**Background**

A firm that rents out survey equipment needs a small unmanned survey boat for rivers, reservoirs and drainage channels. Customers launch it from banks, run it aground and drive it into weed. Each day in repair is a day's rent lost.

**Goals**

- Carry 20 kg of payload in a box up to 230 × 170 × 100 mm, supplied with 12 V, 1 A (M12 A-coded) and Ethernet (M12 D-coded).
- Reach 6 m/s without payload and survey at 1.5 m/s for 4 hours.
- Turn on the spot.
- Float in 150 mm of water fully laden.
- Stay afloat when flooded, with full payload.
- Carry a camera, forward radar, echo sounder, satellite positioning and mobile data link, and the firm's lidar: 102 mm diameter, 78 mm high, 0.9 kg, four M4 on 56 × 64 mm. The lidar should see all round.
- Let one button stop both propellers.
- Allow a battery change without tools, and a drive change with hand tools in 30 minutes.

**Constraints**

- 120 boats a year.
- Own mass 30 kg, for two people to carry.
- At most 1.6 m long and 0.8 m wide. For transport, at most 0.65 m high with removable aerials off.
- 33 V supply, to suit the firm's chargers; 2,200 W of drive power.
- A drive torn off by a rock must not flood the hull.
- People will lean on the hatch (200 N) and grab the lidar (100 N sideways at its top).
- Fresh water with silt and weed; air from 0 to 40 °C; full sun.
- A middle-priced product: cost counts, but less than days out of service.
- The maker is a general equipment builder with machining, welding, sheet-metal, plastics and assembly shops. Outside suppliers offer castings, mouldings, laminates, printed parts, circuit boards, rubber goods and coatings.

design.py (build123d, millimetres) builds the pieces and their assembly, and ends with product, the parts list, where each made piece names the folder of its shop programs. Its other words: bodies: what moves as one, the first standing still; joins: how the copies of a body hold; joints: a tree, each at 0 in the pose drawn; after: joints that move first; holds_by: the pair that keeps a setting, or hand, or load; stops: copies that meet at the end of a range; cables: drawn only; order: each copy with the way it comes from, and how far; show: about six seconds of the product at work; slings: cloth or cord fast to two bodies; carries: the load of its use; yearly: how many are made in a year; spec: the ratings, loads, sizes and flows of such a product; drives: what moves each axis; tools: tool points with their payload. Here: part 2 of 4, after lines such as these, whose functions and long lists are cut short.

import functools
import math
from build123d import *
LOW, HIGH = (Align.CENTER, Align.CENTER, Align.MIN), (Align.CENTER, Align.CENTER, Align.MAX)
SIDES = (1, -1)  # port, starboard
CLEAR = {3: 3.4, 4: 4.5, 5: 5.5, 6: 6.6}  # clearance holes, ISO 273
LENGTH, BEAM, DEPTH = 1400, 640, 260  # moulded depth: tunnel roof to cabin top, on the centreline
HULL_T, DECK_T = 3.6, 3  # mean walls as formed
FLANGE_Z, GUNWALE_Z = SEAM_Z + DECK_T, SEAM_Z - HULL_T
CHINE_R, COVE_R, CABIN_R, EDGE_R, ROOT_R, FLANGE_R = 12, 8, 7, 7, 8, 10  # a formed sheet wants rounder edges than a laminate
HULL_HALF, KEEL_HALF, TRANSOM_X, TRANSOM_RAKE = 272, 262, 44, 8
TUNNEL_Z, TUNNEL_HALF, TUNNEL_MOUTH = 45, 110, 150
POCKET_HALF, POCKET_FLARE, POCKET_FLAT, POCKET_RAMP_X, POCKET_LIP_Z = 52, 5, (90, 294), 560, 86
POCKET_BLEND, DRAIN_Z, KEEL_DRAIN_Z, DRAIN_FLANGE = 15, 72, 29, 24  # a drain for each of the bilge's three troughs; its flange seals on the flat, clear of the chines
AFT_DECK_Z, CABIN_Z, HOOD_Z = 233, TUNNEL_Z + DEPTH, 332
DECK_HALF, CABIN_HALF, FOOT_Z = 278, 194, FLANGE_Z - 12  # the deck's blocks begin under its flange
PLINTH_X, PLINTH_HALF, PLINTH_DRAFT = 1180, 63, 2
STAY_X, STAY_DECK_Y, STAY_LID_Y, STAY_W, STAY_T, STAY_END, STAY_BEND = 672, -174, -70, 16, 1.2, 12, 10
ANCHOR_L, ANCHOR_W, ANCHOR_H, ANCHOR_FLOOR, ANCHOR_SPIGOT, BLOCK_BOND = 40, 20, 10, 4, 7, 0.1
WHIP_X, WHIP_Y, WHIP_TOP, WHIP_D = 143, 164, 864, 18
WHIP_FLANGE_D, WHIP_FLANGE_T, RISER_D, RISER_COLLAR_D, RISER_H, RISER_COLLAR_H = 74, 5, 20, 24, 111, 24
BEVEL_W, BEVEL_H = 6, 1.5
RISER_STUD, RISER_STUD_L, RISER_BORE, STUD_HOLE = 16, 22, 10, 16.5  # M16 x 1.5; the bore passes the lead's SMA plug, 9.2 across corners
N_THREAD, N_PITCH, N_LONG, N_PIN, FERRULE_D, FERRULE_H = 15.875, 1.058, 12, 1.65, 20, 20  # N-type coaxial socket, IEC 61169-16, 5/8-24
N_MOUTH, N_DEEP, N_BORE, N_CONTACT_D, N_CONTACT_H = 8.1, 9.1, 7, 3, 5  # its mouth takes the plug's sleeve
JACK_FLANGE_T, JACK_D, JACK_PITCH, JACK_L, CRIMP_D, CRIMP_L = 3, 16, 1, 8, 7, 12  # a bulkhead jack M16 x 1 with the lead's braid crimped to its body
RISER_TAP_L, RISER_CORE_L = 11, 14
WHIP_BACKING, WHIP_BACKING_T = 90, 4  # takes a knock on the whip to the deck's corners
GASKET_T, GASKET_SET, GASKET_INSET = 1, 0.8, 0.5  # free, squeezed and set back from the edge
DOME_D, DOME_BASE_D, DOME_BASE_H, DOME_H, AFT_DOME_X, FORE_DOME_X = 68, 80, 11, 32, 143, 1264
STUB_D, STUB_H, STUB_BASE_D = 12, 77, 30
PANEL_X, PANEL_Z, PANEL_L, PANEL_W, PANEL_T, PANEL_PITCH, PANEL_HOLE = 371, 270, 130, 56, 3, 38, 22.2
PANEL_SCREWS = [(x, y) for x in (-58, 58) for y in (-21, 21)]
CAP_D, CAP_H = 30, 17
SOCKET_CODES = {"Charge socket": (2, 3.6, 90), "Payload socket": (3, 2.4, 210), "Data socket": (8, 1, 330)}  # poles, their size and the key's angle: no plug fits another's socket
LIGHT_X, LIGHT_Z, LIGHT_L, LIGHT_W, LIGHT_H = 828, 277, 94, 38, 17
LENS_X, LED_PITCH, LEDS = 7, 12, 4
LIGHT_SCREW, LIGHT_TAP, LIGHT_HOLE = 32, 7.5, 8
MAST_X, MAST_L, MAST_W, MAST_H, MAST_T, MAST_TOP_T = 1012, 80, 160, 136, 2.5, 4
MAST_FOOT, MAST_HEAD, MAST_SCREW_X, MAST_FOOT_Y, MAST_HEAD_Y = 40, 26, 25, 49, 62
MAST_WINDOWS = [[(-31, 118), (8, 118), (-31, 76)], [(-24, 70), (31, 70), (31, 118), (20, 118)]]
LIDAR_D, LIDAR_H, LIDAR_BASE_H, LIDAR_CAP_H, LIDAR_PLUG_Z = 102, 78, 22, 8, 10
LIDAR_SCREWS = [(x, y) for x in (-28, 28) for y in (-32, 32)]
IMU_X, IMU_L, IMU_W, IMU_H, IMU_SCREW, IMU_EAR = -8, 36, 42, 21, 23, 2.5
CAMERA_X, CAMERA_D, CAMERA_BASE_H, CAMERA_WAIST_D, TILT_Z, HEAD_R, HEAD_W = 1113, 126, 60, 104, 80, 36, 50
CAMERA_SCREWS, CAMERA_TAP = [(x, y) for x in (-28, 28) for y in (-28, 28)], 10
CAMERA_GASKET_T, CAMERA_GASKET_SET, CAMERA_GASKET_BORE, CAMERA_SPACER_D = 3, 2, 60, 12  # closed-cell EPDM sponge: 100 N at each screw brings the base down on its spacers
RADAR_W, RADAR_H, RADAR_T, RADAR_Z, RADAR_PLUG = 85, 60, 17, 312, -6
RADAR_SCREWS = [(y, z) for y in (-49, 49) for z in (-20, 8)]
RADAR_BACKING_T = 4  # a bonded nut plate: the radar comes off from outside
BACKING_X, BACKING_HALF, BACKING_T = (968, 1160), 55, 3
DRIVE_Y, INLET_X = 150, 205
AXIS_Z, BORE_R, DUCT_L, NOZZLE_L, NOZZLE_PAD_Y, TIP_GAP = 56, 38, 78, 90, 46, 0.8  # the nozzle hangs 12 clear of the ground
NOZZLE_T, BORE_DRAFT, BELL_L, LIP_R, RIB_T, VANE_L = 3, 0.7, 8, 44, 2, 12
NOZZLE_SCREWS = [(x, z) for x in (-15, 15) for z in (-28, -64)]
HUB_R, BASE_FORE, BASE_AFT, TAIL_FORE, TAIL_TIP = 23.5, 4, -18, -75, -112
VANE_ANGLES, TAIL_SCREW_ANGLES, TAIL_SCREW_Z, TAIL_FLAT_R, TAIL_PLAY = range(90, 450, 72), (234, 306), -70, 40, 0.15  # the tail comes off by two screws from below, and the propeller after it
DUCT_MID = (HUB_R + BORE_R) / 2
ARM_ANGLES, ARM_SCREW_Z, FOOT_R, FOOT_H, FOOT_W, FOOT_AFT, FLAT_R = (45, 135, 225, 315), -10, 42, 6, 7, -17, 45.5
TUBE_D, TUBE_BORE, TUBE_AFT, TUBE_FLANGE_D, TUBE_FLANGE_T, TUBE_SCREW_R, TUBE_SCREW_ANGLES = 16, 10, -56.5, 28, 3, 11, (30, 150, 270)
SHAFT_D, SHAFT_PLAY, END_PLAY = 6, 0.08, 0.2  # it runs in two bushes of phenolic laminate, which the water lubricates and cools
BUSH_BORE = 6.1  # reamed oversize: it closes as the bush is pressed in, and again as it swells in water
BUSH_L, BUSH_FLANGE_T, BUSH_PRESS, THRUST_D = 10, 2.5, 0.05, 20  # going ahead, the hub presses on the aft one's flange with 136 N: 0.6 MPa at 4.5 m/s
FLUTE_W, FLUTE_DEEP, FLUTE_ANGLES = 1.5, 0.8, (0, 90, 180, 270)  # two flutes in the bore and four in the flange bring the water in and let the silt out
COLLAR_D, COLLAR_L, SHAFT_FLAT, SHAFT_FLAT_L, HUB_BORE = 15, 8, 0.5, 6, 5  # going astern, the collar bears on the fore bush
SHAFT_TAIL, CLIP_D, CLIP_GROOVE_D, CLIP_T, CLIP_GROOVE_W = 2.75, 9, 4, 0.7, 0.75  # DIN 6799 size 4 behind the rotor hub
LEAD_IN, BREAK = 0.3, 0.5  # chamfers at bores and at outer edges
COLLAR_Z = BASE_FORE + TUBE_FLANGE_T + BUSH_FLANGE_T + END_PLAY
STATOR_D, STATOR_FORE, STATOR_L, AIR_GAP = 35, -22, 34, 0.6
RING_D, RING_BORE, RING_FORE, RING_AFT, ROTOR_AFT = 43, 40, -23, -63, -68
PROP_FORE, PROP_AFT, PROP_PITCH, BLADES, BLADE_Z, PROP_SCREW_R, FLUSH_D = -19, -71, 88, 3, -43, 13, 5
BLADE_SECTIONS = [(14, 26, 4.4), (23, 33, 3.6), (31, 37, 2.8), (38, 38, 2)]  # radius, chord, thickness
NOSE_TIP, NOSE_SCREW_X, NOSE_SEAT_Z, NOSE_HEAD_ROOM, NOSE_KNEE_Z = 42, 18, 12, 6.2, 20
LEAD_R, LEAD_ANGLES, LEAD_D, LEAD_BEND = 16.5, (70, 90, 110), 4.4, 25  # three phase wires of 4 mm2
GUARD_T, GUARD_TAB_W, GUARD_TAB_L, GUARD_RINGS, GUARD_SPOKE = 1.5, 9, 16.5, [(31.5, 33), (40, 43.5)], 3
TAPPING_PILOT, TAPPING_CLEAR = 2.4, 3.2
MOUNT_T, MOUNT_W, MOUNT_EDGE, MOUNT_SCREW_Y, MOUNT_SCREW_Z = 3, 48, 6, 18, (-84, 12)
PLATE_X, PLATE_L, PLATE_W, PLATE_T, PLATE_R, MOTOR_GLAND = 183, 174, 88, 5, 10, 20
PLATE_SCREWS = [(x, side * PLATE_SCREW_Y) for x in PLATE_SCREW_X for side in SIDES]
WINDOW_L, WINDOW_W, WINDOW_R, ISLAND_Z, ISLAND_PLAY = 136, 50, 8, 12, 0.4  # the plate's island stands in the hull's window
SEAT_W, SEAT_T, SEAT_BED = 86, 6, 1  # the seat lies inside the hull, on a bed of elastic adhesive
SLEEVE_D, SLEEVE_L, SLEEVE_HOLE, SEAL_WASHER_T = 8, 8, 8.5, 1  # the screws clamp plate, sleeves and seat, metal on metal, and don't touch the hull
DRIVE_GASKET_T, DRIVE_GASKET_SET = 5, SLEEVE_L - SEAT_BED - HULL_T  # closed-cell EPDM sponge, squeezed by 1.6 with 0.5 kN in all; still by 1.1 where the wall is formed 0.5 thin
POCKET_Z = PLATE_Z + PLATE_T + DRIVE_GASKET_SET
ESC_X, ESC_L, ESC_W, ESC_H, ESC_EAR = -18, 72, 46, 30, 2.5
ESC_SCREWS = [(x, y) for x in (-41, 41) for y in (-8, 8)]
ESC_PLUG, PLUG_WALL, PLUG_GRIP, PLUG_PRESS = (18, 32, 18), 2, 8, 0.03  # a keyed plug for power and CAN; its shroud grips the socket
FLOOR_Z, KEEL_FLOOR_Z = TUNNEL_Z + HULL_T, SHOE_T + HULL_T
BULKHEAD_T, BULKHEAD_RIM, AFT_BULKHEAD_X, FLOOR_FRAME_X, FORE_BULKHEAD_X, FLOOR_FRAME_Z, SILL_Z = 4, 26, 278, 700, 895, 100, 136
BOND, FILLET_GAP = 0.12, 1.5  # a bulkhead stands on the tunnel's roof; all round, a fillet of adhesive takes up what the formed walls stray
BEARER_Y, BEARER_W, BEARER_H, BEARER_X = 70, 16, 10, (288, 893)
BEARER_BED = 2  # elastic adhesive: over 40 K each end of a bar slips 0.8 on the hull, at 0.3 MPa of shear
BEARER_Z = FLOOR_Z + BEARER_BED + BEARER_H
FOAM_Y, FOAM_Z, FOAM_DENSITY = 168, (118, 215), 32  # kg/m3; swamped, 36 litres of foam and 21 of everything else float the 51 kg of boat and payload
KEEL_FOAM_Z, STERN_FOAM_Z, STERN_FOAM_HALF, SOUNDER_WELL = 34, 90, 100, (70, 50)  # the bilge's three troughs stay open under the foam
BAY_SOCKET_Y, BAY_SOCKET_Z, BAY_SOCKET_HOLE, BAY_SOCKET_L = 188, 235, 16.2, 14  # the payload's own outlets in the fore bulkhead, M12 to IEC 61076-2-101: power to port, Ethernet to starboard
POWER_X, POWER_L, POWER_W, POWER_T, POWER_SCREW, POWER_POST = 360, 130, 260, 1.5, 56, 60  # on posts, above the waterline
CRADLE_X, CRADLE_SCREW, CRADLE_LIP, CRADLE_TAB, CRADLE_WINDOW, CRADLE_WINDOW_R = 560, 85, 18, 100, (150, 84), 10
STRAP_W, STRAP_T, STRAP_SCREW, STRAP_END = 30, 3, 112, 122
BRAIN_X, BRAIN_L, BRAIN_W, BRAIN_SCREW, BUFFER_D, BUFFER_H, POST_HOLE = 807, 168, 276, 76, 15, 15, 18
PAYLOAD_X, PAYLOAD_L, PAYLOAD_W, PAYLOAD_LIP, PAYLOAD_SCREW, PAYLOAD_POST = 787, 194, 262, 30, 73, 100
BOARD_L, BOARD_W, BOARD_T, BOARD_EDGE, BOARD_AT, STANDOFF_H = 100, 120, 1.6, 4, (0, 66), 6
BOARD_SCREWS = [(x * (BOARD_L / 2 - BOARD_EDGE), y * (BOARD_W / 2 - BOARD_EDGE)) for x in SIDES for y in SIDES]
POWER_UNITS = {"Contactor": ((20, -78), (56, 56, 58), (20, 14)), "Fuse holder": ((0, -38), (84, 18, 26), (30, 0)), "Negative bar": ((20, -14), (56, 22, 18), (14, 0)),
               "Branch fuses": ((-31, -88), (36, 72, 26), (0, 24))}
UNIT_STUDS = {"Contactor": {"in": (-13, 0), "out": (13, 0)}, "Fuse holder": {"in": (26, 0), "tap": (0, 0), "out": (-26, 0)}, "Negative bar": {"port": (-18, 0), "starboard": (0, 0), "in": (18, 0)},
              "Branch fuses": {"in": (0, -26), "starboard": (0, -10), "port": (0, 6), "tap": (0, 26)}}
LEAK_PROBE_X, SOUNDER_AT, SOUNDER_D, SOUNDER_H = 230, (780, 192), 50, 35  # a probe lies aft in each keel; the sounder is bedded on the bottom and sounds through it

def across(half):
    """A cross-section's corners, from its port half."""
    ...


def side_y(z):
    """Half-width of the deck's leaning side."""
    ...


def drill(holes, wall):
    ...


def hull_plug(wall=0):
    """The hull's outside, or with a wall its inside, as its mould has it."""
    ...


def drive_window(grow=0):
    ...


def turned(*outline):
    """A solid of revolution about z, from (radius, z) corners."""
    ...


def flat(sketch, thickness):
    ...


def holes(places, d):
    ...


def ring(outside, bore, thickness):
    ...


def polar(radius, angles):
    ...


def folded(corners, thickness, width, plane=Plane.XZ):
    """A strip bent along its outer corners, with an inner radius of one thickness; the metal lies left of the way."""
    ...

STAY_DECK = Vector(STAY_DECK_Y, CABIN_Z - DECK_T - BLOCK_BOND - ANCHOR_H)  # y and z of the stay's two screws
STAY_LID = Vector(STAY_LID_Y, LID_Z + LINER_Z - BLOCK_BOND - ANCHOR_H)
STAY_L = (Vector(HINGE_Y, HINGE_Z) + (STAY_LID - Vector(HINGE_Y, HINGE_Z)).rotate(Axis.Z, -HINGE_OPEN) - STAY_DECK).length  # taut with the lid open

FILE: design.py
def make_hatch_stay():
    """It hangs in a bight under the shut lid."""
    (y0, z0), (y1, z1) = ((end.X, end.Y - STAY_T / 2) for end in (STAY_DECK, STAY_LID))
    left, right = y0 + STAY_END + STAY_BEND, y1 - STAY_END - STAY_BEND
    legs = STAY_L - 2 * STAY_END - math.pi * (STAY_BEND + (right - left) / 2)
    low = (z0 + z1 - legs) / 2 - STAY_BEND
    with BuildPart() as stay:
        with BuildSketch(Plane.YZ):
            with BuildLine():
                FilletPolyline((y0 - STAY_END, z0), (left, z0), (left, low), radius=STAY_BEND)
                RadiusArc((left, low), (right, low), (left - right) / 2)
                FilletPolyline((right, low), (right, z1), (y1 + STAY_END, z1), radius=STAY_BEND)
                offset(amount=STAY_T / 2, kind=Kind.ARC)
            make_face()
        extrude(amount=STAY_W / 2, both=True)
        drill([(Pos(0, end.X, end.Y), ANCHOR_SPIGOT + 1) for end in (STAY_DECK, STAY_LID)], STAY_T)
    return stay.part


# Antennas

def make_whip_flange():
    r, bore = WHIP_FLANGE_D / 2, STUD_HOLE / 2
    return turned((bore, 0), (r - BREAK, 0), (r, BREAK), (r, WHIP_FLANGE_T - BEVEL_H), (r - BEVEL_W, WHIP_FLANGE_T), (bore + BREAK, WHIP_FLANGE_T), (bore, WHIP_FLANGE_T - BREAK))


def whip_gasket_flat():
    with BuildSketch() as plan:
        Circle(WHIP_FLANGE_D / 2 - 2)
        Circle(STUD_HOLE / 2, mode=Mode.SUBTRACT)
    return plan.sketch


def make_whip_gasket():
    return flat(whip_gasket_flat(), GASKET_T)


def whip_backing_flat():
    with BuildSketch() as plan:
        RectangleRounded(WHIP_BACKING, WHIP_BACKING, 8)
        Circle(STUD_HOLE / 2, mode=Mode.SUBTRACT)
    return plan.sketch


def make_whip_backing():
    return flat(whip_backing_flat(), WHIP_BACKING_T)


RISER_RELIEF, RISER_RELIEF_D, RISER_TAPER, THREAD_LEAD = 3, 13.6, 2, 1  # the relief holds an O-ring 13.2 x 1.8, squeezed 19% in the flange


def make_whip_riser():
    bore, relief, neck = RISER_BORE / 2, RISER_RELIEF_D / 2, RISER_H - RISER_COLLAR_H
    tap, core = JACK_D / 2, (JACK_D - JACK_PITCH) / 2
    cone = (core - bore) * math.tan(math.radians(20))
    return turned((bore, BREAK - RISER_STUD_L), (bore + BREAK, -RISER_STUD_L), (RISER_STUD / 2 - THREAD_LEAD, -RISER_STUD_L), (RISER_STUD / 2, THREAD_LEAD - RISER_STUD_L),
                  (RISER_STUD / 2, -RISER_RELIEF), (relief, -RISER_RELIEF), (relief, 0), (RISER_D / 2, 0), (RISER_D / 2, neck - RISER_TAPER), (RISER_COLLAR_D / 2, neck),
                  (RISER_COLLAR_D / 2, RISER_H - BREAK), (RISER_COLLAR_D / 2 - BREAK, RISER_H), (tap + LEAD_IN, RISER_H), (tap, RISER_H - LEAD_IN),
                  (tap, RISER_H - RISER_TAP_L), (core, RISER_H - RISER_TAP_L), (core, RISER_H - RISER_CORE_L), (bore, RISER_H - RISER_CORE_L - cone))


def make_antenna_jack():
    """Its body is the outer conductor, from the crimp to the whip's plug; the riser only carries it."""
    top, pin, contact = JACK_FLANGE_T + N_LONG, N_PIN / 2, N_CONTACT_D / 2
    plane, crimp = top - N_DEEP, -JACK_L - CRIMP_L
    with BuildPart() as jack:
        add(turned((0, plane), (pin, plane), (pin, plane + N_CONTACT_H), (contact, plane + N_CONTACT_H), (contact, plane), (N_MOUTH / 2, plane), (N_MOUTH / 2, top),
                   (N_THREAD / 2 - THREAD_LEAD, top), (N_THREAD / 2, top - THREAD_LEAD), (N_THREAD / 2, JACK_FLANGE_T), (FERRULE_D / 2, JACK_FLANGE_T), (FERRULE_D / 2, 0),
                   (JACK_D / 2, 0), (JACK_D / 2, -JACK_L), (CRIMP_D / 2, -JACK_L), (CRIMP_D / 2, crimp), (0, crimp)))
        with Locations(*[(0, side * FERRULE_D / 2) for side in SIDES]):  # spanner flats
            Box(FERRULE_D, 1, JACK_FLANGE_T, align=LOW, mode=Mode.SUBTRACT)
    return jack.part


def make_whip_ferrule():
    sleeve, plane = N_MOUTH / 2 - 0.05, N_LONG - N_DEEP
    shoulder = plane + N_CONTACT_H + 0.3
    return turned((N_THREAD / 2, 0), (FERRULE_D / 2, 0), (FERRULE_D / 2, FERRULE_H - 1), (WHIP_D / 2, FERRULE_H), (0, FERRULE_H), (0, plane + 0.5), (N_PIN / 2, plane + 1.5),
                  (N_PIN / 2, shoulder), (N_BORE / 2, shoulder), (N_BORE / 2, plane), (sleeve, plane), (sleeve, N_LONG + 1), (N_THREAD / 2, N_LONG + 1))


def make_whip():
    long = WHIP_TOP - AFT_DECK_Z - GASKET_SET - WHIP_FLANGE_T - RISER_H - JACK_FLANGE_T - FERRULE_H
    with BuildPart() as whip:
        Cylinder(WHIP_D / 2, long, align=LOW)
        with Locations((0, 0, long)):  # end cap
            Cylinder(WHIP_D / 2 + 0.7, 16, align=HIGH)
        fillet(whip.edges().sort_by(Axis.Z)[-1], 4)
    return whip.part


def make_dome_base():
    return turned((0, -14), (6, -14), (6, 0), (DOME_BASE_D / 2, 0), (DOME_BASE_D / 2, 3), (DOME_D / 2 + 1, DOME_BASE_H), (0, DOME_BASE_H))


def make_dome():
    with BuildPart() as dome:
        Cylinder(DOME_D / 2, DOME_H - DOME_BASE_H, align=LOW)
        fillet(dome.edges().sort_by(Axis.Z)[-1], 16)
    return dome.part


def make_stub_antenna():
    with BuildPart() as stub:
        add(turned((0, -14), (6, -14), (6, 0), (STUB_BASE_D / 2, 0), (STUB_BASE_D / 2, 4), (STUB_D / 2 + 2, 10), (STUB_D / 2 - 1, 22), (STUB_D / 2, 26), (STUB_D / 2, STUB_H), (0, STUB_H)))
        fillet(stub.edges().sort_by(Axis.Z)[-1], 4)
    return stub.part


# Side panels and lights

PANEL_FACE = GASKET_SET + PANEL_T


def panel_flat(inset=0):
    with BuildSketch() as plan:
        RectangleRounded(PANEL_L - 2 * inset, PANEL_W - 2 * inset, 7 - inset)
        holes([(k * PANEL_PITCH, 0) for k in (-1, 0, 1)], PANEL_HOLE)
        holes(PANEL_SCREWS, CLEAR[4])
    return plan.sketch


def make_side_panel():
    return flat(panel_flat(), PANEL_T)


def make_panel_gasket():
    return flat(panel_flat(GASKET_INSET), GASKET_T)


def panel_unit(head_d, head_h, poles=3):
    """A head on the barrel M22 x 1 that all six panel fittings share."""
    with BuildPart() as unit:
        add(turned((0, -30), (9.5, -30), (9.5, -16), (11, -16), (11, 0), (head_d / 2, 0), (head_d / 2, head_h - 0.6), (head_d / 2 - 0.6, head_h), (0, head_h)))
        with Locations((0, 0, -30)), PolarLocations(5.5, poles):  # terminals
            Box(2.8, 0.8, 7, align=HIGH)
    return unit.part


def make_push_button():
    with BuildPart() as button:
        add(panel_unit(25, 2.2))
        Cylinder(8.5, 2.5, align=LOW)
    return button.part


def make_display():
    return panel_unit(29, 5)


def make_socket(name):
    poles, contact_d, key = SOCKET_CODES[name]
    with BuildPart() as socket:
        add(panel_unit(CAP_D + 2, 3, poles))
        Cylinder(CAP_D / 2 - 3, CAP_H - 3, align=LOW)
        with BuildSketch(Plane.XY.offset(CAP_H - 3)):
            Circle(CAP_D / 2 - 5)
            Circle(CAP_D / 2 - 7, mode=Mode.SUBTRACT)
            with PolarLocations(CAP_D / 2 - 6, 1, start_angle=key):
                Rectangle(3, 2.5, mode=Mode.SUBTRACT)
            with PolarLocations(4.5, poles):
                Circle(contact_d / 2)
        extrude(amount=-9, mode=Mode.SUBTRACT)
    return socket.part


def make_socket_cap():
    with BuildPart() as cap:
        with Locations((0, 0, 3)):
            Cylinder(CAP_D / 2, CAP_H - 3, align=LOW)
        fillet(cap.edges().sort_by(Axis.Z)[-1], 2)
        with BuildSketch(Plane.YZ):  # tether
            with Locations((CAP_D / 2 + 4, CAP_H / 2 + 1.5)):
                SlotOverall(16, 11)
                SlotOverall(12, 7, mode=Mode.SUBTRACT)
        extrude(amount=3, both=True)
        Cylinder(CAP_D / 2 - 3.3, CAP_H - 3, align=LOW, mode=Mode.SUBTRACT)  # stretched over the socket
    return cap.part


def light_shell(inset):
    with BuildPart() as shell:
        with BuildSketch():
            SlotOverall(LIGHT_L - 2 * inset, LIGHT_W - 2 * inset)
        extrude(amount=LIGHT_H - inset)
        fillet(shell.edges().group_by(Axis.Z)[-1], LIGHT_H - 3 - inset)
    return shell.part


def light_window():
    with BuildPart() as window:
        with BuildSketch(Plane.XY.offset(LIGHT_TAP + 1)):
            with Locations((LENS_X, 0)):
                SlotOverall(68, 21)
        extrude(amount=LIGHT_H)
    return window.part


def make_light_housing():
    with BuildPart() as housing:
        add(light_shell(0))
        add(light_window(), mode=Mode.SUBTRACT)
        with Locations(*[(end * LIGHT_SCREW, 0) for end in SIDES]):  # tapped M4
            Cylinder(2, LIGHT_TAP, align=LOW, mode=Mode.SUBTRACT)
    return housing.part


def make_light_lens():
    with BuildPart() as lens:
        add(light_shell(0.5))
        add(light_window(), mode=Mode.INTERSECT)
        with Locations((LENS_X, 0, LIGHT_H - 3.5)), GridLocations(LED_PITCH, 0, LEDS, 1):  # a bull's-eye over each LED
            Sphere(4)
    return lens.part


def light_gasket_flat():
    with BuildSketch() as plan:
        SlotOverall(LIGHT_L - 2 * GASKET_INSET, LIGHT_W - 2 * GASKET_INSET)
        holes([(end * LIGHT_SCREW, 0) for end in SIDES], CLEAR[4])
        holes([(0, 0)], LIGHT_HOLE)
    return plan.sketch


def make_light_gasket():
    return flat(light_gasket_flat(), GASKET_T)


def make_vent():
    return turned((0, -11), (6, -11), (6, 0), (9, 0), (9, 5), (7.5, 7), (0, 7))


def make_drain_socket():
    return turned((5, -12), (8, -12), (8, 0), (DRAIN_FLANGE / 2, 0), (DRAIN_FLANGE / 2, 2), (9, 3), (5, 3))


def make_drain_plug():
    with BuildPart() as plug:
        add(turned((0, -8), (5, -8), (5, 3), (8.5, 3), (8.5, 5), (0, 5)))
        with Locations((0, 0, 5)):
            Box(4, 16, 8, align=LOW)
    return plug.part


# Mast and sensors

MAST_LEG_H = MAST_H - MAST_TOP_T
CLINCH = {4: (5.4, 7.9), 5: (6.4, 8.7)}  # shank and body of self-clinching nuts
MAST_SECTION = [(MAST_W / 2 - MAST_FOOT, 0), (MAST_W / 2, 0), (MAST_W / 2, MAST_LEG_H), (MAST_W / 2 - MAST_HEAD, MAST_LEG_H)]


def mast_leg(side):
    with BuildPart() as leg:
        add(folded(MAST_SECTION, MAST_T, MAST_L, Plane.YZ))
        with BuildSketch(Plane.XZ):
            add(mast_windows())
        extrude(amount=-MAST_W, mode=Mode.SUBTRACT)
        drill([(Pos(end * MAST_SCREW_X, MAST_FOOT_Y, MAST_T), CLEAR[5]) for end in SIDES], MAST_T)
        drill([(Pos(end * MAST_SCREW_X, MAST_HEAD_Y, MAST_LEG_H), CLINCH[4][0]) for end in SIDES], MAST_T)
        if side < 0:
            mirror(about=Plane.XZ, mode=Mode.REPLACE)
    return leg.part


def mast_windows():
    with BuildSketch() as windows:
        for corners in MAST_WINDOWS:
            Polygon(*corners, align=None)
        fillet(windows.vertices(), 1.5)
    return windows.sketch


def make_port_mast_leg():
    return mast_leg(1)


def make_starboard_mast_leg():
    return mast_leg(-1)


def mast_top_flat():
    with BuildSketch() as plan:
        RectangleRounded(MAST_L, MAST_W, 3)
        holes([*LIDAR_SCREWS, *[(x * MAST_SCREW_X, y * MAST_HEAD_Y) for x in SIDES for y in SIDES]], CLEAR[4])
    return plan.sketch


IMU_HOLES = [(IMU_X + end * IMU_SCREW, 0) for end in SIDES]


def make_mast_top():
    with BuildPart() as top:
        add(flat(mast_top_flat(), MAST_TOP_T))
        drill([(Pos(x, y, MAST_TOP_T), 3) for x, y in IMU_HOLES], MAST_TOP_T)  # tapped M3
    return top.part


def backing_flat():
    with BuildSketch() as plan:
        with Locations((sum(BACKING_X) / 2, 0)):
            RectangleRounded(BACKING_X[1] - BACKING_X[0], 2 * BACKING_HALF, 8)
        holes([(MAST_X + x * MAST_SCREW_X, y * MAST_FOOT_Y) for x in SIDES for y in SIDES], CLINCH[5][0])
        holes([(CAMERA_X + x, y) for x, y in CAMERA_SCREWS], CLEAR[4])
        holes([(CAMERA_X, 0)], 20)
    return plan.sketch


def make_backing_plate():
    return flat(backing_flat(), BACKING_T)


def make_lidar_base():
    with BuildPart() as base:
        Cylinder(LIDAR_D / 2, LIDAR_BASE_H, align=LOW)
        with Locations((0, 0, LIDAR_BASE_H / 2 + 2)):
            with PolarLocations(LIDAR_D / 2, 36, start_angle=110, angular_range=325):  # cooling flutes
                Box(2.4, 2.4, LIDAR_BASE_H - 8, mode=Mode.SUBTRACT)
        with Locations(Location((0, 0, LIDAR_PLUG_Z), (-90, 0, 0))):
            Cylinder(7, LIDAR_D / 2 + 16, align=LOW)
        Cylinder(6, LIDAR_H - LIDAR_CAP_H, align=LOW)  # the spindle, which carries the cap
        with Locations(*LIDAR_SCREWS):
            Cylinder(2, 8, align=LOW, mode=Mode.SUBTRACT)
    return base.part


def make_lidar_window():
    return ring(LIDAR_D - 0.6, LIDAR_D - 5, LIDAR_H - LIDAR_BASE_H - LIDAR_CAP_H)


def make_lidar_cap():
    with BuildPart() as cap:
        Cylinder(LIDAR_D / 2, LIDAR_CAP_H, align=LOW)
        fillet(cap.edges().sort_by(Axis.Z)[-1], 4)
    return cap.part


def make_lidar_rotor():
    with BuildPart() as rotor:
        add(ring(LIDAR_D - 12, 12.1, LIDAR_H - LIDAR_BASE_H - LIDAR_CAP_H - 0.4))
        split(bisect_by=Plane.YZ.offset(30), keep=Keep.BOTTOM)  # the face of its lenses
    return rotor.part


def make_imu():
    with BuildPart() as imu:
        with BuildSketch():
            RectangleRounded(2 * IMU_SCREW + 9, IMU_W, 4)
            holes([(end * IMU_SCREW, 0) for end in SIDES], CLEAR[3])
        extrude(amount=-IMU_EAR)
        with BuildSketch():
            RectangleRounded(IMU_L, IMU_W, 4)
        extrude(amount=-IMU_H)
        with Locations(Location((-IMU_L / 2, -10, -IMU_H + 7), (0, -90, 0))):
            Cylinder(4, 12, align=LOW)
    return imu.part


TURRET_SPIGOT_R, TURRET_FLOOR = 44, 34


def make_camera_base():
    with BuildPart() as base:
        r, waist = CAMERA_D / 2, CAMERA_WAIST_D / 2
        add(turned((0, 0), (r - 4, 0), (r, 32), (r, 36), (waist + 1, CAMERA_BASE_H - 7), (waist + 2, CAMERA_BASE_H - 6), (waist + 2, CAMERA_BASE_H), (TURRET_SPIGOT_R + 0.05, CAMERA_BASE_H),
                   (TURRET_SPIGOT_R + 0.05, TURRET_FLOOR), (0, TURRET_FLOOR)))
        with Locations(*CAMERA_SCREWS):
            Cylinder(2, CAMERA_TAP, align=LOW, mode=Mode.SUBTRACT)
    return base.part


def camera_gasket_flat():
    with BuildSketch() as plan:
        Circle(PLINTH_HALF - EDGE_R)
        holes(CAMERA_SCREWS, CAMERA_SPACER_D)
        holes([(0, 0)], CAMERA_GASKET_BORE)
    return plan.sketch


def make_camera_gasket():
    return flat(camera_gasket_flat(), CAMERA_GASKET_T)


def make_camera_turret():
    waist = CAMERA_WAIST_D / 2
    with BuildPart() as turret:
        with BuildSketch(Plane.XZ):
            with BuildLine():
                Polyline((0, TILT_Z + HEAD_R - 1), (0, TURRET_FLOOR + 0.1), (TURRET_SPIGOT_R, TURRET_FLOOR + 0.1), (TURRET_SPIGOT_R, CAMERA_BASE_H + 0.5), (waist - 1, CAMERA_BASE_H + 0.5))
                TangentArc((0, TILT_Z + HEAD_R - 1), (waist - 1, CAMERA_BASE_H + 0.5), tangent=(1, 0))
            make_face()
        revolve(axis=Axis.Z)
        with BuildSketch(Plane.XZ):  # the slot in which the head tilts
            with Locations((0, TILT_Z)):
                Circle(HEAD_R + 1)
            with Locations((CAMERA_D / 2, TILT_Z + HEAD_R - 14)):
                Rectangle(CAMERA_D, 2 * HEAD_R)
        extrude(amount=HEAD_W / 2 + 0.2, both=True, mode=Mode.SUBTRACT)
        with Locations((0, 0, TILT_Z)):
            Cylinder(5.05, HEAD_W + 12, rotation=(90, 0, 0), mode=Mode.SUBTRACT)
    return turret.part


def make_camera_head():
    with BuildPart() as head:
        Cylinder(HEAD_R, HEAD_W, rotation=(90, 0, 0))
        fillet(head.edges().filter_by(GeomType.CIRCLE), 5)
        Cylinder(5, HEAD_W + 11, rotation=(90, 0, 0))
        split(bisect_by=Plane.YZ.offset(HEAD_R - 6), keep=Keep.BOTTOM)
    return head.part


def make_camera_glass():
    return turned((0, 0), (16, 0), (15, 2), (0, 2))


def radar_ears():
    with BuildSketch() as ears:
        with Locations(*[(0, z) for z in {z for _, z in RADAR_SCREWS}]):
            SlotCenterToCenter(2 * RADAR_SCREWS[-1][0], 10)
        holes(RADAR_SCREWS, CLEAR[4])
    return ears.sketch


def radar_gasket_flat():
    with BuildSketch() as plan:
        with Locations((0, RADAR_PLUG)):
            RectangleRounded(RADAR_W - 2 * GASKET_INSET, 40, 3)
        add(radar_ears())
        holes([(0, 0)], 12)
    return plan.sketch


def make_radar_gasket():
    return flat(radar_gasket_flat(), GASKET_T)


def radar_backing_flat():
    (left, low), (right, high) = min(RADAR_SCREWS), max(RADAR_SCREWS)
    with BuildSketch() as plan:
        with Locations((0, (low + high) / 2)):
            RectangleRounded(right - left + 10, high - low + 10, 5)
        holes([(0, 0)], 14)
    return plan.sketch


def make_radar_backing():
    with BuildPart() as backing:
        add(flat(radar_backing_flat(), RADAR_BACKING_T))
        drill([(Pos(x, y, RADAR_BACKING_T), 4) for x, y in RADAR_SCREWS], RADAR_BACKING_T)  # tapped M4
    return backing.part


def make_radar():
    with BuildPart() as radar:
        with BuildSketch():
            RectangleRounded(RADAR_W, RADAR_H, 3)
        extrude(amount=RADAR_T)
        fillet(radar.edges().group_by(Axis.Z)[-1], 2)
        with BuildSketch():
            add(radar_ears())
        extrude(amount=3)
        with Locations(Location((0, RADAR_PLUG, RADAR_T / 2 + 1), (0, 90, 0))):  # capped service plug
            Cylinder(7.5, RADAR_W / 2 + 32, align=LOW)
    return radar.part


# Thruster. z points forward and y up

def way(place, z=1):
    return [round(v * z, 5) for v in Plane(place).z_dir]


def radial(angle, radius, z=ARM_SCREW_Z):
    return Rot(0, 0, angle) * Location((radius, 0, z), (0, 90, 0))


def ogive(radius, base_z, tip_z):
    with BuildPart() as cone:
        with BuildSketch(Plane.XZ):
            with BuildLine():
                Polyline((0, tip_z), (0, base_z), (radius, base_z))
                Bezier((radius, base_z), (radius, (base_z + tip_z) / 2), (radius / 2, tip_z), (0, tip_z))
            make_face()
        revolve(axis=Axis.Z)
    return cone.part


def duct_r(z):
    """The bore narrows toward the guide vanes."""
    return BORE_R + (z - BLADE_Z) * math.tan(math.radians(BORE_DRAFT))


def wedges(inner, outer, width, long):
    """A drafted block at each arm, from the inlet aft."""
    with BuildPart() as blocks:
        with BuildSketch():
            with PolarLocations((inner + outer) / 2, len(ARM_ANGLES), start_angle=ARM_ANGLES[0]):
                Rectangle(outer - inner, width)
        extrude(amount=-long, taper=BORE_DRAFT)
    return blocks.part


TAIL_SCREWS = [radial(angle, TAIL_FLAT_R, TAIL_SCREW_Z) for angle in TAIL_SCREW_ANGLES]
NOZZLE_HOLES = [(at, TAPPING_CLEAR) for at in (*[radial(angle, FLAT_R) for angle in ARM_ANGLES], *TAIL_SCREWS)]


def mid_wall():
    """What lies inside the middle of the duct's wall."""
    return turned((0, 0), (LIP_R - 1.5, 0), (duct_r(-BELL_L) + 1.5, -BELL_L + 1), (duct_r(-DUCT_L) + 1.5, -DUCT_L), (0, -DUCT_L))


@functools.cache
def nozzle_moulding():
    throat, bell, pad_h = duct_r(-DUCT_L), duct_r(-BELL_L), NOZZLE_PAD_Y - BORE_R + 8
    with BuildPart() as duct:
        with BuildSketch(Plane.XZ):
            with BuildLine():
                Polyline((bell, -BELL_L), (throat, -DUCT_L), (throat + NOZZLE_T, -DUCT_L), (bell + NOZZLE_T, -BELL_L - 1), (LIP_R - 0.1, -2), (LIP_R, 0), (LIP_R - 2.5, 0))
                TangentArc((bell, -BELL_L), (LIP_R - 2.5, 0), tangent=(0.05, 1))
            make_face()
        revolve(axis=Axis.Z)
    with BuildPart() as pad:  # four bosses and the ribs between them
        with BuildSketch(Plane.XZ.offset(-NOZZLE_PAD_Y)):
            (x0, z0), (x1, z1) = min(NOZZLE_SCREWS), max(NOZZLE_SCREWS)
            with Locations((0, (z0 + z1) / 2)):
                Rectangle(x1 - x0 + RIB_T, z1 - z0 + RIB_T)
                Rectangle(x1 - x0 - RIB_T, z1 - z0 - RIB_T, mode=Mode.SUBTRACT)
        extrude(amount=pad_h, taper=-1)
        with Locations(*[Location((x, NOZZLE_PAD_Y, z), (-90, 0, 0)) for x, z in NOZZLE_SCREWS]):
            Cone(5.3, 5, pad_h, align=HIGH)
    with BuildPart() as nozzle:
        add(pad.part)
        add(wedges(BORE_R - 3, FLAT_R, FOOT_W + 2 * NOZZLE_T, NOZZLE_T - FOOT_AFT))  # lugs over the arms' feet
        add(mid_wall(), mode=Mode.SUBTRACT)
        add(duct.part)
        with Locations(*[at * Pos(-5, 0) for at in TAIL_SCREWS]):  # flats for the tail's screws
            Box(DUCT_L, DUCT_L / 2, NOZZLE_T, align=(Align.MIN, Align.CENTER, Align.MIN), mode=Mode.SUBTRACT)
        add(wedges(FOOT_R - FOOT_H, FOOT_R + 0.05, FOOT_W + 0.3, -FOOT_AFT), mode=Mode.SUBTRACT)  # their seats
        with Locations(*[Location((x, NOZZLE_PAD_Y, z), (-90, 0, 0)) for x, z in NOZZLE_SCREWS]):  # heat-set inserts M4
            Cylinder(2.5, 7.6, align=HIGH, mode=Mode.SUBTRACT)
    return nozzle.part


def make_nozzle():
    with BuildPart() as nozzle:
        add(nozzle_moulding())
        drill(NOZZLE_HOLES, FLAT_R - FOOT_R)
    return nozzle.part


def make_tail():
    spigot, bore = duct_r(-DUCT_L) - TAIL_PLAY, BORE_R - 2
    with BuildPart() as feet:
        with BuildSketch(*[Plane(at) for at in TAIL_SCREWS]):
            with Locations((2, 0)):
                SlotOverall(16, FOOT_W)
            Circle(TAPPING_PILOT / 2, mode=Mode.SUBTRACT)
        extrude(amount=-10)
        Cylinder(spigot, 2 * NOZZLE_L, mode=Mode.INTERSECT)
    with BuildPart() as tail:
        add(turned((bore, -DUCT_L), (spigot - 1, TAIL_FORE + 2), (spigot, TAIL_FORE + 2), (spigot, -DUCT_L), (spigot + NOZZLE_T, -DUCT_L), (bore + 2, -NOZZLE_L), (bore, -NOZZLE_L)))
        add(ogive(HUB_R, TAIL_FORE, TAIL_TIP))
        with BuildSketch(*[Plane(radial(angle, HUB_R - 4, TAIL_FORE)) for angle in VANE_ANGLES]):
            with BuildLine():
                Polyline((0, 1.5), (VANE_L, 0.7), (VANE_L, -0.7), (0, -1.5))
                ThreePointArc((0, -1.5), (-1, 0), (0, 1.5))
            make_face()
        extrude(amount=bore - HUB_R + 5)
        add(turned((DUCT_MID - 1.2, TAIL_FORE), (DUCT_MID - 0.4, TAIL_FORE + 0.8), (DUCT_MID + 0.4, TAIL_FORE + 0.8), (DUCT_MID + 1.2, TAIL_FORE),
                   (DUCT_MID + 0.8, TAIL_FORE - VANE_L + 2), (DUCT_MID - 0.8, TAIL_FORE - VANE_L + 2)))  # keeps fingers out of the outlet
        add(feet.part)
        add(ogive(HUB_R - NOZZLE_T, TAIL_FORE + 2, TAIL_TIP + NOZZLE_T), mode=Mode.SUBTRACT)
        with Locations((0, 0, TAIL_TIP)):  # lets out the water that flushes the motor
            Cylinder(FLUSH_D / 2, 4 * NOZZLE_T, mode=Mode.SUBTRACT)
    return tail.part

def make_stator_base():
    with BuildPart() as base:
        lip = RING_D / 2 - 0.5  # the labyrinth inside the propeller's hub
        add(turned((0, BASE_FORE), (HUB_R, BASE_FORE), (HUB_R, BASE_AFT), (lip, BASE_AFT), (lip, STATOR_FORE + 0.5), (lip - 2, STATOR_FORE + 0.5), (lip - 2, BASE_AFT),
                   (TUBE_D / 2 + 3, BASE_AFT), (TUBE_D / 2 + 3, STATOR_FORE), (0, STATOR_FORE)))
        for angle in ARM_ANGLES:
            with BuildSketch(Plane(radial(angle, HUB_R - 1, -9))):
                Ellipse(8, 2.5)
            with BuildSketch(Plane(radial(angle, BORE_R - 1.5, -9.5))):
                Ellipse(6.5, FOOT_W / 2 - 0.3)
            loft()
        add(wedges(FOOT_R - FOOT_H, FOOT_R, FOOT_W, -FOOT_AFT))
        with Locations(*[radial(angle, FOOT_R) for angle in ARM_ANGLES]):
            Cylinder(TAPPING_PILOT / 2, 10, align=HIGH, mode=Mode.SUBTRACT)
        Cylinder(TUBE_D / 2 + 0.1, NOZZLE_L, mode=Mode.SUBTRACT)
        with Locations(*[(x, y, BASE_FORE) for x, y in (*polar(TUBE_SCREW_R, TUBE_SCREW_ANGLES), *polar(NOSE_SCREW_X, (0, 180)))]):
            Cylinder(TAPPING_PILOT / 2, 12, align=HIGH, mode=Mode.SUBTRACT)
        with BuildSketch():  # the phase wires' way
            SlotArc(Edge.make_circle(LEAD_R, start_angle=LEAD_ANGLES[0], end_angle=LEAD_ANGLES[-1]), LEAD_D + 0.4)
        extrude(amount=DUCT_L, both=True, mode=Mode.SUBTRACT)
    return base.part


def make_nose_cone():
    with BuildPart() as nose:
        add(ogive(HUB_R, BASE_FORE, NOSE_TIP))
        add(turned((0, BASE_FORE), (TUBE_FLANGE_D / 2 + 0.6, BASE_FORE), (TUBE_FLANGE_D / 2 + 0.15, BASE_FORE + 0.6), (TUBE_FLANGE_D / 2 + 0.15, NOSE_SEAT_Z - 2), (COLLAR_D / 2 + 3, NOSE_KNEE_Z), (0, 32)),
            mode=Mode.SUBTRACT)
        with Locations((0, HUB_R, BASE_FORE)):  # the wires' way out
            Box(4 * LEAD_D, 2 * (HUB_R - LEAD_R + LEAD_D), LEAD_BEND, align=LOW, mode=Mode.SUBTRACT)
        with Locations((0, HUB_R / 2, BASE_FORE)):  # it opens into the hollow, under a blunt lip
            Box(4 * LEAD_D, HUB_R, NOSE_KNEE_Z - BASE_FORE, align=LOW, mode=Mode.SUBTRACT)
        with Locations(*[(x, y, NOSE_SEAT_Z) for x, y in polar(NOSE_SCREW_X, (0, 180))]):
            Cylinder(TAPPING_CLEAR / 2, NOSE_TIP, mode=Mode.SUBTRACT)
        with BuildSketch(Plane.XY.offset(NOSE_SEAT_Z)):  # the screws' seats are open to the side
            with PolarLocations(HUB_R, 2):
                SlotCenterToCenter(2 * (HUB_R - NOSE_SCREW_X), NOSE_HEAD_ROOM)
        extrude(amount=NOSE_TIP, mode=Mode.SUBTRACT)
    return nose.part


TUBE_FORE, TUBE_PLAY = BASE_FORE + TUBE_FLANGE_T, 0.06


def make_bearing_tube():
    r, bore = (TUBE_D - TUBE_PLAY) / 2, TUBE_BORE / 2
    with BuildPart() as tube:
        add(turned((bore, TUBE_FORE - LEAD_IN), (bore + LEAD_IN, TUBE_FORE), (TUBE_FLANGE_D / 2, TUBE_FORE), (TUBE_FLANGE_D / 2, BASE_FORE), (r, BASE_FORE), (r, TUBE_AFT + LEAD_IN),
                   (r - LEAD_IN, TUBE_AFT), (bore + LEAD_IN, TUBE_AFT), (bore, TUBE_AFT + LEAD_IN)))
        drill([(Pos(x, y, TUBE_FORE), TAPPING_CLEAR) for x, y in polar(TUBE_SCREW_R, TUBE_SCREW_ANGLES)], TUBE_FLANGE_T)
    return tube.part


def bush(flange_d):
    """A wearing part, changed at 0.3 of play: with the rotor off, the aft one is drawn by its flange and the fore one pushed out, without heat."""
    seat, bore = (TUBE_BORE + BUSH_PRESS) / 2, BUSH_BORE / 2
    with BuildPart() as piece:
        add(turned((bore, LEAD_IN - BUSH_L), (bore + LEAD_IN, -BUSH_L), (seat - BREAK, -BUSH_L), (seat, BREAK - BUSH_L), (seat, 0), (flange_d / 2, 0), (flange_d / 2, BUSH_FLANGE_T),
                   (bore + LEAD_IN, BUSH_FLANGE_T), (bore, BUSH_FLANGE_T - LEAD_IN)))
        with Locations(*polar(bore, FLUTE_ANGLES[::2])):
            Hole(FLUTE_W / 2)
        with Locations(*[Location((0, 0, BUSH_FLANGE_T), (0, 0, angle)) for angle in FLUTE_ANGLES]):
            Box(flange_d, FLUTE_W, FLUTE_DEEP, align=(Align.MIN, Align.CENTER, Align.MAX), mode=Mode.SUBTRACT)
    return piece.part


def make_aft_bush():
    return bush(THRUST_D)


def make_fore_bush():
    return bush(COLLAR_D)


ROTOR_FORE, SHAFT_FORE, SHAFT_AFT = TUBE_AFT - BUSH_FLANGE_T, COLLAR_Z + COLLAR_L + 1, ROTOR_AFT - SHAFT_TAIL
SHAFT_RUN, SHAFT_PRESS, SHAFT_PILOT = SHAFT_D - SHAFT_PLAY, HUB_BORE + 0.025, HUB_BORE - 0.1


def make_shaft():
    with BuildPart() as shaft:
        run, seat, pilot, groove, lip = SHAFT_RUN / 2, SHAFT_PRESS / 2, SHAFT_PILOT / 2, CLIP_GROOVE_D / 2, ROTOR_AFT - CLIP_GROOVE_W
        add(turned((0, SHAFT_AFT), (pilot - LEAD_IN, SHAFT_AFT), (pilot, SHAFT_AFT + LEAD_IN), (pilot, lip), (groove, lip), (groove, ROTOR_AFT), (seat, ROTOR_AFT),
                   (seat, ROTOR_FORE), (run, ROTOR_FORE), (run, SHAFT_FORE - BREAK), (run - BREAK, SHAFT_FORE), (0, SHAFT_FORE)))
        with Locations((0, -run + SHAFT_FLAT - 2, COLLAR_Z + COLLAR_L / 2)):  # flat for the set screw
            Box(SHAFT_D, 4, SHAFT_FLAT_L, mode=Mode.SUBTRACT)
    return shaft.part


def make_collar():
    with BuildPart() as collar:
        add(ring(COLLAR_D, SHAFT_D, COLLAR_L))
        chamfer(collar.edges().filter_by(GeomType.CIRCLE), LEAD_IN)
        with Locations(Location((0, 0, COLLAR_L / 2), (90, 0, 0))):  # tapped M3
            Cylinder(1.5, COLLAR_D, align=LOW, mode=Mode.SUBTRACT)
    return collar.part


def make_rotor_hub():
    spigot, bore = (RING_BORE - TUBE_PLAY) / 2, HUB_BORE / 2
    with BuildPart() as hub:
        add(turned((bore, ROTOR_FORE - LEAD_IN), (bore + LEAD_IN, ROTOR_FORE), (spigot - BREAK, ROTOR_FORE), (spigot, ROTOR_FORE - BREAK),
                   (spigot, RING_AFT), (RING_D / 2, RING_AFT), (RING_D / 2, ROTOR_AFT + BREAK), (RING_D / 2 - BREAK, ROTOR_AFT), (bore, ROTOR_AFT)))
        drill([(Pos(x, y, ROTOR_FORE), 3) for x, y in PROP_SCREWS], ROTOR_FORE - ROTOR_AFT)  # tapped M3
        drill([(Pos(x, y, ROTOR_FORE), FLUSH_D) for x, y in FLUSH_HOLES], ROTOR_FORE - ROTOR_AFT)
    return hub.part


PROP_SCREWS = polar(PROP_SCREW_R, (90, 210, 330))
FLUSH_HOLES = [(-x, -y) for x, y in PROP_SCREWS]  # water runs through the motor, and takes heat and silt with it


def make_motor_stator():
    with BuildPart() as stator:
        with BuildSketch(Plane.XY.offset(STATOR_FORE)):
            Circle(STATOR_D / 2)
            Circle(TUBE_D / 2, mode=Mode.SUBTRACT)
            with PolarLocations(STATOR_D / 2, 12, start_angle=15):  # slot mouths
                Rectangle(4, 1.6, mode=Mode.SUBTRACT)
        extrude(amount=-STATOR_L)
    return stator.part


def make_motor_rotor():
    with BuildPart() as rotor:
        with Locations((0, 0, RING_AFT)):
            add(ring(RING_D, RING_BORE, RING_FORE - RING_AFT))
        with BuildSketch(Plane.XY.offset(RING_FORE - 1)):  # fourteen magnets
            with PolarLocations(RING_BORE / 2 - 1, 14):
                Rectangle(2.2, 6.4)
            Circle(STATOR_D / 2 + AIR_GAP, mode=Mode.SUBTRACT)
        extrude(amount=4 - STATOR_L)
    return rotor.part


def propeller(hand):
    with BuildPart() as blade:
        for radius, chord, thick in BLADE_SECTIONS:
            with BuildSketch(Plane.YZ.offset(radius)):
                with Locations((0, BLADE_Z)):
                    Ellipse(chord / 2, thick / 2, rotation=-math.degrees(math.atan(PROP_PITCH / (2 * math.pi * radius))))
        loft()
        Cylinder(BORE_R - TIP_GAP, 2 * NOZZLE_L, mode=Mode.INTERSECT)
    with BuildPart() as prop:
        with Locations((0, 0, PROP_AFT)):
            Cylinder(HUB_R, PROP_FORE - PROP_AFT, align=LOW, rotation=(0, 0, 60))
        with PolarLocations(0, BLADES):
            add(blade.part)
        add(turned((0, ROTOR_AFT), (RING_D / 2 + 0.15, ROTOR_AFT), (RING_D / 2 + 0.15, PROP_FORE - 0.5), (RING_D / 2 + 0.65, PROP_FORE), (0, PROP_FORE)), mode=Mode.SUBTRACT)
        drill([(Pos(0, 0, ROTOR_AFT), CLIP_D + 2), *[(Pos(x, y, ROTOR_AFT), CLEAR[3]) for x, y in PROP_SCREWS]], ROTOR_AFT - PROP_AFT)
        drill([(Pos(x, y, ROTOR_AFT), FLUSH_D) for x, y in FLUSH_HOLES], ROTOR_AFT - PROP_AFT)
        if hand > 0:
            mirror(about=Plane.YZ, mode=Mode.REPLACE)
    return prop.part


def make_port_propeller():
    return propeller(-1)


def make_starboard_propeller():
    return propeller(1)


GUARD_FOLD = FLAT_R - GUARD_T  # where each tab's bend begins
GUARD_SCREW_Z = ARM_SCREW_Z - GUARD_T  # the bends stop on the nozzle's lugs, one thickness ahead of its lip


def guard_face():
    with BuildSketch() as face:
        for inner, outer in GUARD_RINGS[::-1]:
            Circle(outer)
            Circle(inner, mode=Mode.SUBTRACT)
        with PolarLocations((HUB_R + 1 + GUARD_FOLD) / 2, 4):
            Rectangle(GUARD_FOLD - HUB_R - 1, GUARD_SPOKE)
        with PolarLocations(GUARD_FOLD - 1.5, 4):
            Rectangle(3, GUARD_TAB_W)
    return face.sketch


def make_weed_guard():
    with BuildPart() as guard:
        add(flat(guard_face(), GUARD_T))
        with PolarLocations(0, 4):
            add(folded([(FLAT_R + GUARD_T, -GUARD_TAB_L), (FLAT_R + GUARD_T, GUARD_T), (GUARD_FOLD - 2, GUARD_T)], GUARD_T, GUARD_TAB_W))
        drill([(radial(90 * k, FLAT_R + GUARD_T, GUARD_SCREW_Z), TAPPING_CLEAR) for k in range(4)], GUARD_T)
    return guard.part


# Drive module

PLATE_NOZZLE_HOLES = [(INLET_X + z - PLATE_X, y) for y, z in NOZZLE_SCREWS]
PLATE_MOUNT_HOLES = [(INLET_X + z - PLATE_X, side * MOUNT_SCREW_Y) for z in MOUNT_SCREW_Z for side in SIDES]
PLATE_ESC_HOLES = [(ESC_X + x, y) for x, y in ESC_SCREWS]
PLATE_GLAND_X, ESC_HOLE_DEEP, MOUNT_HOLE_DEEP, HEAD_POCKET_D, HEAD_POCKET_H, PLATE_BREAK = INLET_X + BASE_FORE + LEAD_BEND - PLATE_X, 7.5, 9.6, 9, 2.6, 1
GLAND_WAYS = polar(2.9, (120, 0, 240))


def plate_plan(inset=0):
    with BuildSketch() as plan:
        RectangleRounded(PLATE_L - 2 * inset, PLATE_W - 2 * inset, PLATE_R - inset)
    return plan.sketch


def make_drive_plate():
    """Only the gland and the hull's screws pass through it: a thruster that is torn off leaves the hull tight."""
    with BuildPart() as plate:
        add(flat(plate_plan(), PLATE_T))
        chamfer(plate.edges().group_by(Axis.Z)[0], PLATE_BREAK)
        add(flat(drive_window(-ISLAND_PLAY), ISLAND_Z))
        chamfer(plate.edges().group_by(Axis.Z)[-1], PLATE_BREAK)
        drill([*[(Pos(x, y, ISLAND_Z), CLEAR[5]) for x, y in PLATE_SCREWS], (Pos(PLATE_GLAND_X, 0, ISLAND_Z), MOTOR_GLAND)], ISLAND_Z)  # the gland's hole is tapped M20 x 1.5
        with Locations(*PLATE_NOZZLE_HOLES):  # room for the heads of the nozzle's screws
            Cylinder(HEAD_POCKET_D / 2, HEAD_POCKET_H, align=LOW, mode=Mode.SUBTRACT)
        with Locations(*PLATE_MOUNT_HOLES):  # tapped M5, blind
            Cylinder(2.5, MOUNT_HOLE_DEEP, align=LOW, mode=Mode.SUBTRACT)
        with Locations(*[(x, y, ISLAND_Z) for x, y in PLATE_ESC_HOLES]):  # tapped M3, blind
            Hole(1.5, ESC_HOLE_DEEP)
    return plate.part


def mount_flat():
    (aft, _), (fore, _) = min(PLATE_MOUNT_HOLES), max(PLATE_MOUNT_HOLES)
    with BuildSketch() as plan:
        with Locations(((aft + fore) / 2, 0)):
            RectangleRounded(fore - aft + 2 * MOUNT_EDGE, MOUNT_W, MOUNT_EDGE)
        holes(PLATE_MOUNT_HOLES, CLEAR[5])
        holes(PLATE_NOZZLE_HOLES, CLEAR[4])
    return plan.sketch


def make_thruster_mount():
    return flat(mount_flat(), MOUNT_T)


def drive_gasket_flat():
    with BuildSketch() as plan:
        add(plate_plan(GASKET_INSET))
        add(drive_window(), mode=Mode.SUBTRACT)
        holes(PLATE_SCREWS, SLEEVE_D)  # they keep the sleeves captive
    return plan.sketch


def make_drive_gasket():
    return flat(drive_gasket_flat(), DRIVE_GASKET_T)


def drive_seat_flat():
    with BuildSketch() as plan:
        RectangleRounded(PLATE_L, SEAT_W, PLATE_R)
        add(drive_window(ISLAND_PLAY), mode=Mode.SUBTRACT)
    return plan.sketch


def make_drive_seat():
    with BuildPart() as seat:
        add(flat(drive_seat_flat(), SEAT_T))
        drill([(Pos(x, y, SEAT_T), 5) for x, y in PLATE_SCREWS], SEAT_T)  # tapped M5
    return seat.part


def make_seat_bed():
    with BuildPart() as bed:
        add(flat(drive_seat_flat(), SEAT_BED))
        drill([(Pos(x, y, SEAT_BED), SLEEVE_HOLE) for x, y in PLATE_SCREWS], SEAT_BED)
    return bed.part


def power_socket(size, inset=0):
    """What stands up inside a plug's shroud."""
    with BuildPart() as socket:
        with BuildSketch():
            RectangleRounded(size[0] - 2 * (PLUG_WALL + inset), size[1] - 2 * (PLUG_WALL + inset), PLUG_WALL - inset)
            with Locations((size[0] / 2 - PLUG_WALL, 0)):  # keyway
                Rectangle(4, 3, mode=Mode.SUBTRACT)
        extrude(amount=PLUG_GRIP)
    return socket.part


def make_power_plug(size):
    with BuildPart() as plug:
        with BuildSketch():
            RectangleRounded(*size[:2], 2 * PLUG_WALL)
        extrude(amount=size[2])
        chamfer(plug.edges().group_by(Axis.Z)[-1], 1)
        add(power_socket(size, PLUG_PRESS), mode=Mode.SUBTRACT)
    return plug.part


def make_motor_controller():
    with BuildPart() as esc:
        with BuildSketch():
            RectangleRounded(ESC_L + 18, ESC_W, 4)
            holes(ESC_SCREWS, CLEAR[3])
        extrude(amount=ESC_EAR)
        Box(ESC_L, ESC_W, ESC_H, align=LOW)
        with Locations(*[(0, y, ESC_H) for y in range(-18, 19, 6)]):  # fins
            Box(ESC_L, 3, 6, mode=Mode.SUBTRACT)
        Box(*ESC_PLUG[:2], ESC_H, align=LOW)
        with Locations((0, 0, ESC_H)):
            add(power_socket(ESC_PLUG))
    return esc.part


# Structure

def hull_y(z):
    """Half-width inside the hull's side, less the gap for the adhesive."""
    return KEEL_HALF + (HULL_HALF - KEEL_HALF) * z / GUNWALE_Z - HULL_T - FILLET_GAP


def deck_y(z):
    return side_y(z) - (DECK_T + FILLET_GAP) / math.cos(math.atan2(DECK_HALF - CABIN_HALF, CABIN_Z - FLANGE_Z))


FLOOR, BILGE, CEILING = FLOOR_Z + BOND, KEEL_FLOOR_Z + FILLET_GAP, CABIN_Z - DECK_T - FILLET_GAP
LIMBER = 14  # corners are cut off so that water runs aft
SPONSON = [(TUNNEL_HALF + 8, FLOOR), (TUNNEL_MOUTH + LIMBER, BILGE), (hull_y(BILGE) - LIMBER, BILGE), (hull_y(BILGE + LIMBER), BILGE + LIMBER)]
TOPSIDE = [(hull_y(GUNWALE_Z), GUNWALE_Z), (deck_y(FLANGE_Z + 16), FLANGE_Z + 16), (deck_y(CEILING - 8), CEILING - 8), (deck_y(CEILING) - 8, CEILING)]
ARCH = [(hull_y(GUNWALE_Z) - BULKHEAD_RIM, FLANGE_Z + 16), (deck_y(CEILING) - 12, CEILING - BULKHEAD_RIM)]
POCKET_TOP = POCKET_Z + HULL_T + FILLET_GAP


def bulkhead(outline, opening):
    with BuildSketch() as plan:
        Polygon(*across(outline), align=None)
        if opening:
            with BuildSketch(mode=Mode.SUBTRACT) as way:
                Polygon(*across(opening), align=None)
                fillet(way.vertices(), 12)
    return plan.sketch


def aft_bulkhead_flat():
    inner = DRIVE_Y - POCKET_HALF - HULL_T
    return bulkhead([(inner - LIMBER - 6, FLOOR), (inner - 3, POCKET_TOP), (hull_y(POCKET_TOP), POCKET_TOP), *TOPSIDE], [(54, 76), (74, SILL_Z), (ARCH[0][0], SILL_Z), *ARCH])


def fore_bulkhead_flat():
    """An arm goes through it to the fastenings of the camera and the antennas."""
    with BuildSketch() as plan:
        add(bulkhead([*SPONSON, *TOPSIDE], [(FOAM_Y - 10, SILL_Z), (FOAM_Y - 10, ARCH[1][1])]))
        holes([(side * BAY_SOCKET_Y, BAY_SOCKET_Z) for side in SIDES], BAY_SOCKET_HOLE)
    return plan.sketch


def floor_frame_flat():
    with BuildSketch() as plan:
        add(bulkhead([*SPONSON, (hull_y(FLOOR_FRAME_Z), FLOOR_FRAME_Z), (BEARER_Y + 60, FLOOR_FRAME_Z), (BEARER_Y + 40, FLOOR_FRAME_Z - 20)], None))
        with Locations(*[(side * BEARER_Y, BEARER_Z) for side in SIDES]):
            Rectangle(BEARER_W + 1, 2 * BEARER_H, align=(Align.CENTER, Align.MAX), mode=Mode.SUBTRACT)
    return plan.sketch


def make_aft_bulkhead():
    return flat(aft_bulkhead_flat(), BULKHEAD_T)


def make_fore_bulkhead():
    return flat(fore_bulkhead_flat(), BULKHEAD_T)


def make_floor_frame():
    return flat(floor_frame_flat(), BULKHEAD_T)


SIDE_FOAM = [(FOAM_Y, FOAM_Z[0]), (hull_y(FOAM_Z[0]), FOAM_Z[0]), TOPSIDE[0], (deck_y(FOAM_Z[1]) - 4, FOAM_Z[1]), (FOAM_Y, FOAM_Z[1])]
SIDE_FOAM_L = FORE_BULKHEAD_X - AFT_BULKHEAD_X - BULKHEAD_T


def make_side_foam():
    with BuildPart() as foam:
        with BuildSketch(Plane.YZ):
            Polygon(*SIDE_FOAM, align=None)
        extrude(amount=SIDE_FOAM_L / 2, both=True)
    return foam.part


def poured(x0, x1, y0, y1, z0, z1):
    """Foam fills the hull between waxed forms, in shallow lifts that keep it cool."""
    with BuildPart() as foam:
        with Locations(((x0 + x1) / 2, (y0 + y1) / 2, z0)):
            Box(x1 - x0, y1 - y0, z1 - z0, align=LOW)
        add(hull_plug(HULL_T), mode=Mode.INTERSECT)
    return foam.part


def make_bow_foam():
    return poured(FORE_BULKHEAD_X + BULKHEAD_T, LENGTH, -BEAM / 2, BEAM / 2, 0, SILL_Z)


def make_stern_foam():
    return poured(0, AFT_BULKHEAD_X, -STERN_FOAM_HALF, STERN_FOAM_HALF, STERN_FOAM_Z, SILL_Z)


def keel_foam(side):
    with BuildPart() as foam:
        add(poured(AFT_BULKHEAD_X + BULKHEAD_T, FORE_BULKHEAD_X, *sorted((side * FOAM_Y, side * BEAM / 2)), KEEL_FOAM_Z, FOAM_Z[0]))
        with Locations((FLOOR_FRAME_X + BULKHEAD_T / 2, 0)):
            Box(BULKHEAD_T, BEAM, FLOOR_FRAME_Z, align=LOW, mode=Mode.SUBTRACT)
        with Locations((*SOUNDER_AT, KEEL_FOAM_Z)):  # a well for the sounder, to port
            Box(SOUNDER_WELL[0], SOUNDER_WELL[0], SOUNDER_WELL[1], align=LOW, mode=Mode.SUBTRACT)
    return foam.part


def make_port_keel_foam():
    return keel_foam(1)


def make_starboard_keel_foam():
    return keel_foam(-1)


BEARER_HOLES = [(x + end * half, d) for end in SIDES for x, half, d in (
    (POWER_X, POWER_SCREW, 5), (CRADLE_X, CRADLE_SCREW, 4), (CRADLE_X, STRAP_SCREW, 5), (BRAIN_X, BRAIN_SCREW, 4), (PAYLOAD_X, PAYLOAD_SCREW, 6))]


def make_bearer():
    with BuildPart() as bearer:
        with Locations((sum(BEARER_X) / 2, 0)):
            Box(BEARER_X[1] - BEARER_X[0], BEARER_W, BEARER_H, align=LOW)
        drill([(Pos(x, 0, BEARER_H), d) for x, d in BEARER_HOLES], BEARER_H)  # tapped
    return bearer.part


def make_bearer_bed():
    with BuildPart() as bed:
        with Locations((sum(BEARER_X) / 2, 0)):
            Box(BEARER_X[1] - BEARER_X[0], BEARER_W, BEARER_BED, align=LOW)
        drill([(Pos(x, 0, BEARER_BED), d + 1) for x, d in BEARER_HOLES], BEARER_BED)  # waxed screws keep the threads clean and set the gap
    return bed.part


def on_bearers(x):
    return [(end * x, side * BEARER_Y) for end in SIDES for side in SIDES]


def screw_pattern(dx, dy):
    return sorted({(x * dx, y * dy) for x in SIDES for y in SIDES})


def unit_screws(units):
    return [(x + dx, y + dy) for (x, y), _, pattern in units.values() for dx, dy in screw_pattern(*pattern)]


def stud_at(name, lead_to):
    (x, y), (dx, dy) = POWER_UNITS[name][0], UNIT_STUDS[name][lead_to]
    return x + dx, y + dy


STANDOFFS = [(BOARD_AT[0] + x, BOARD_AT[1] + y) for x, y in BOARD_SCREWS]
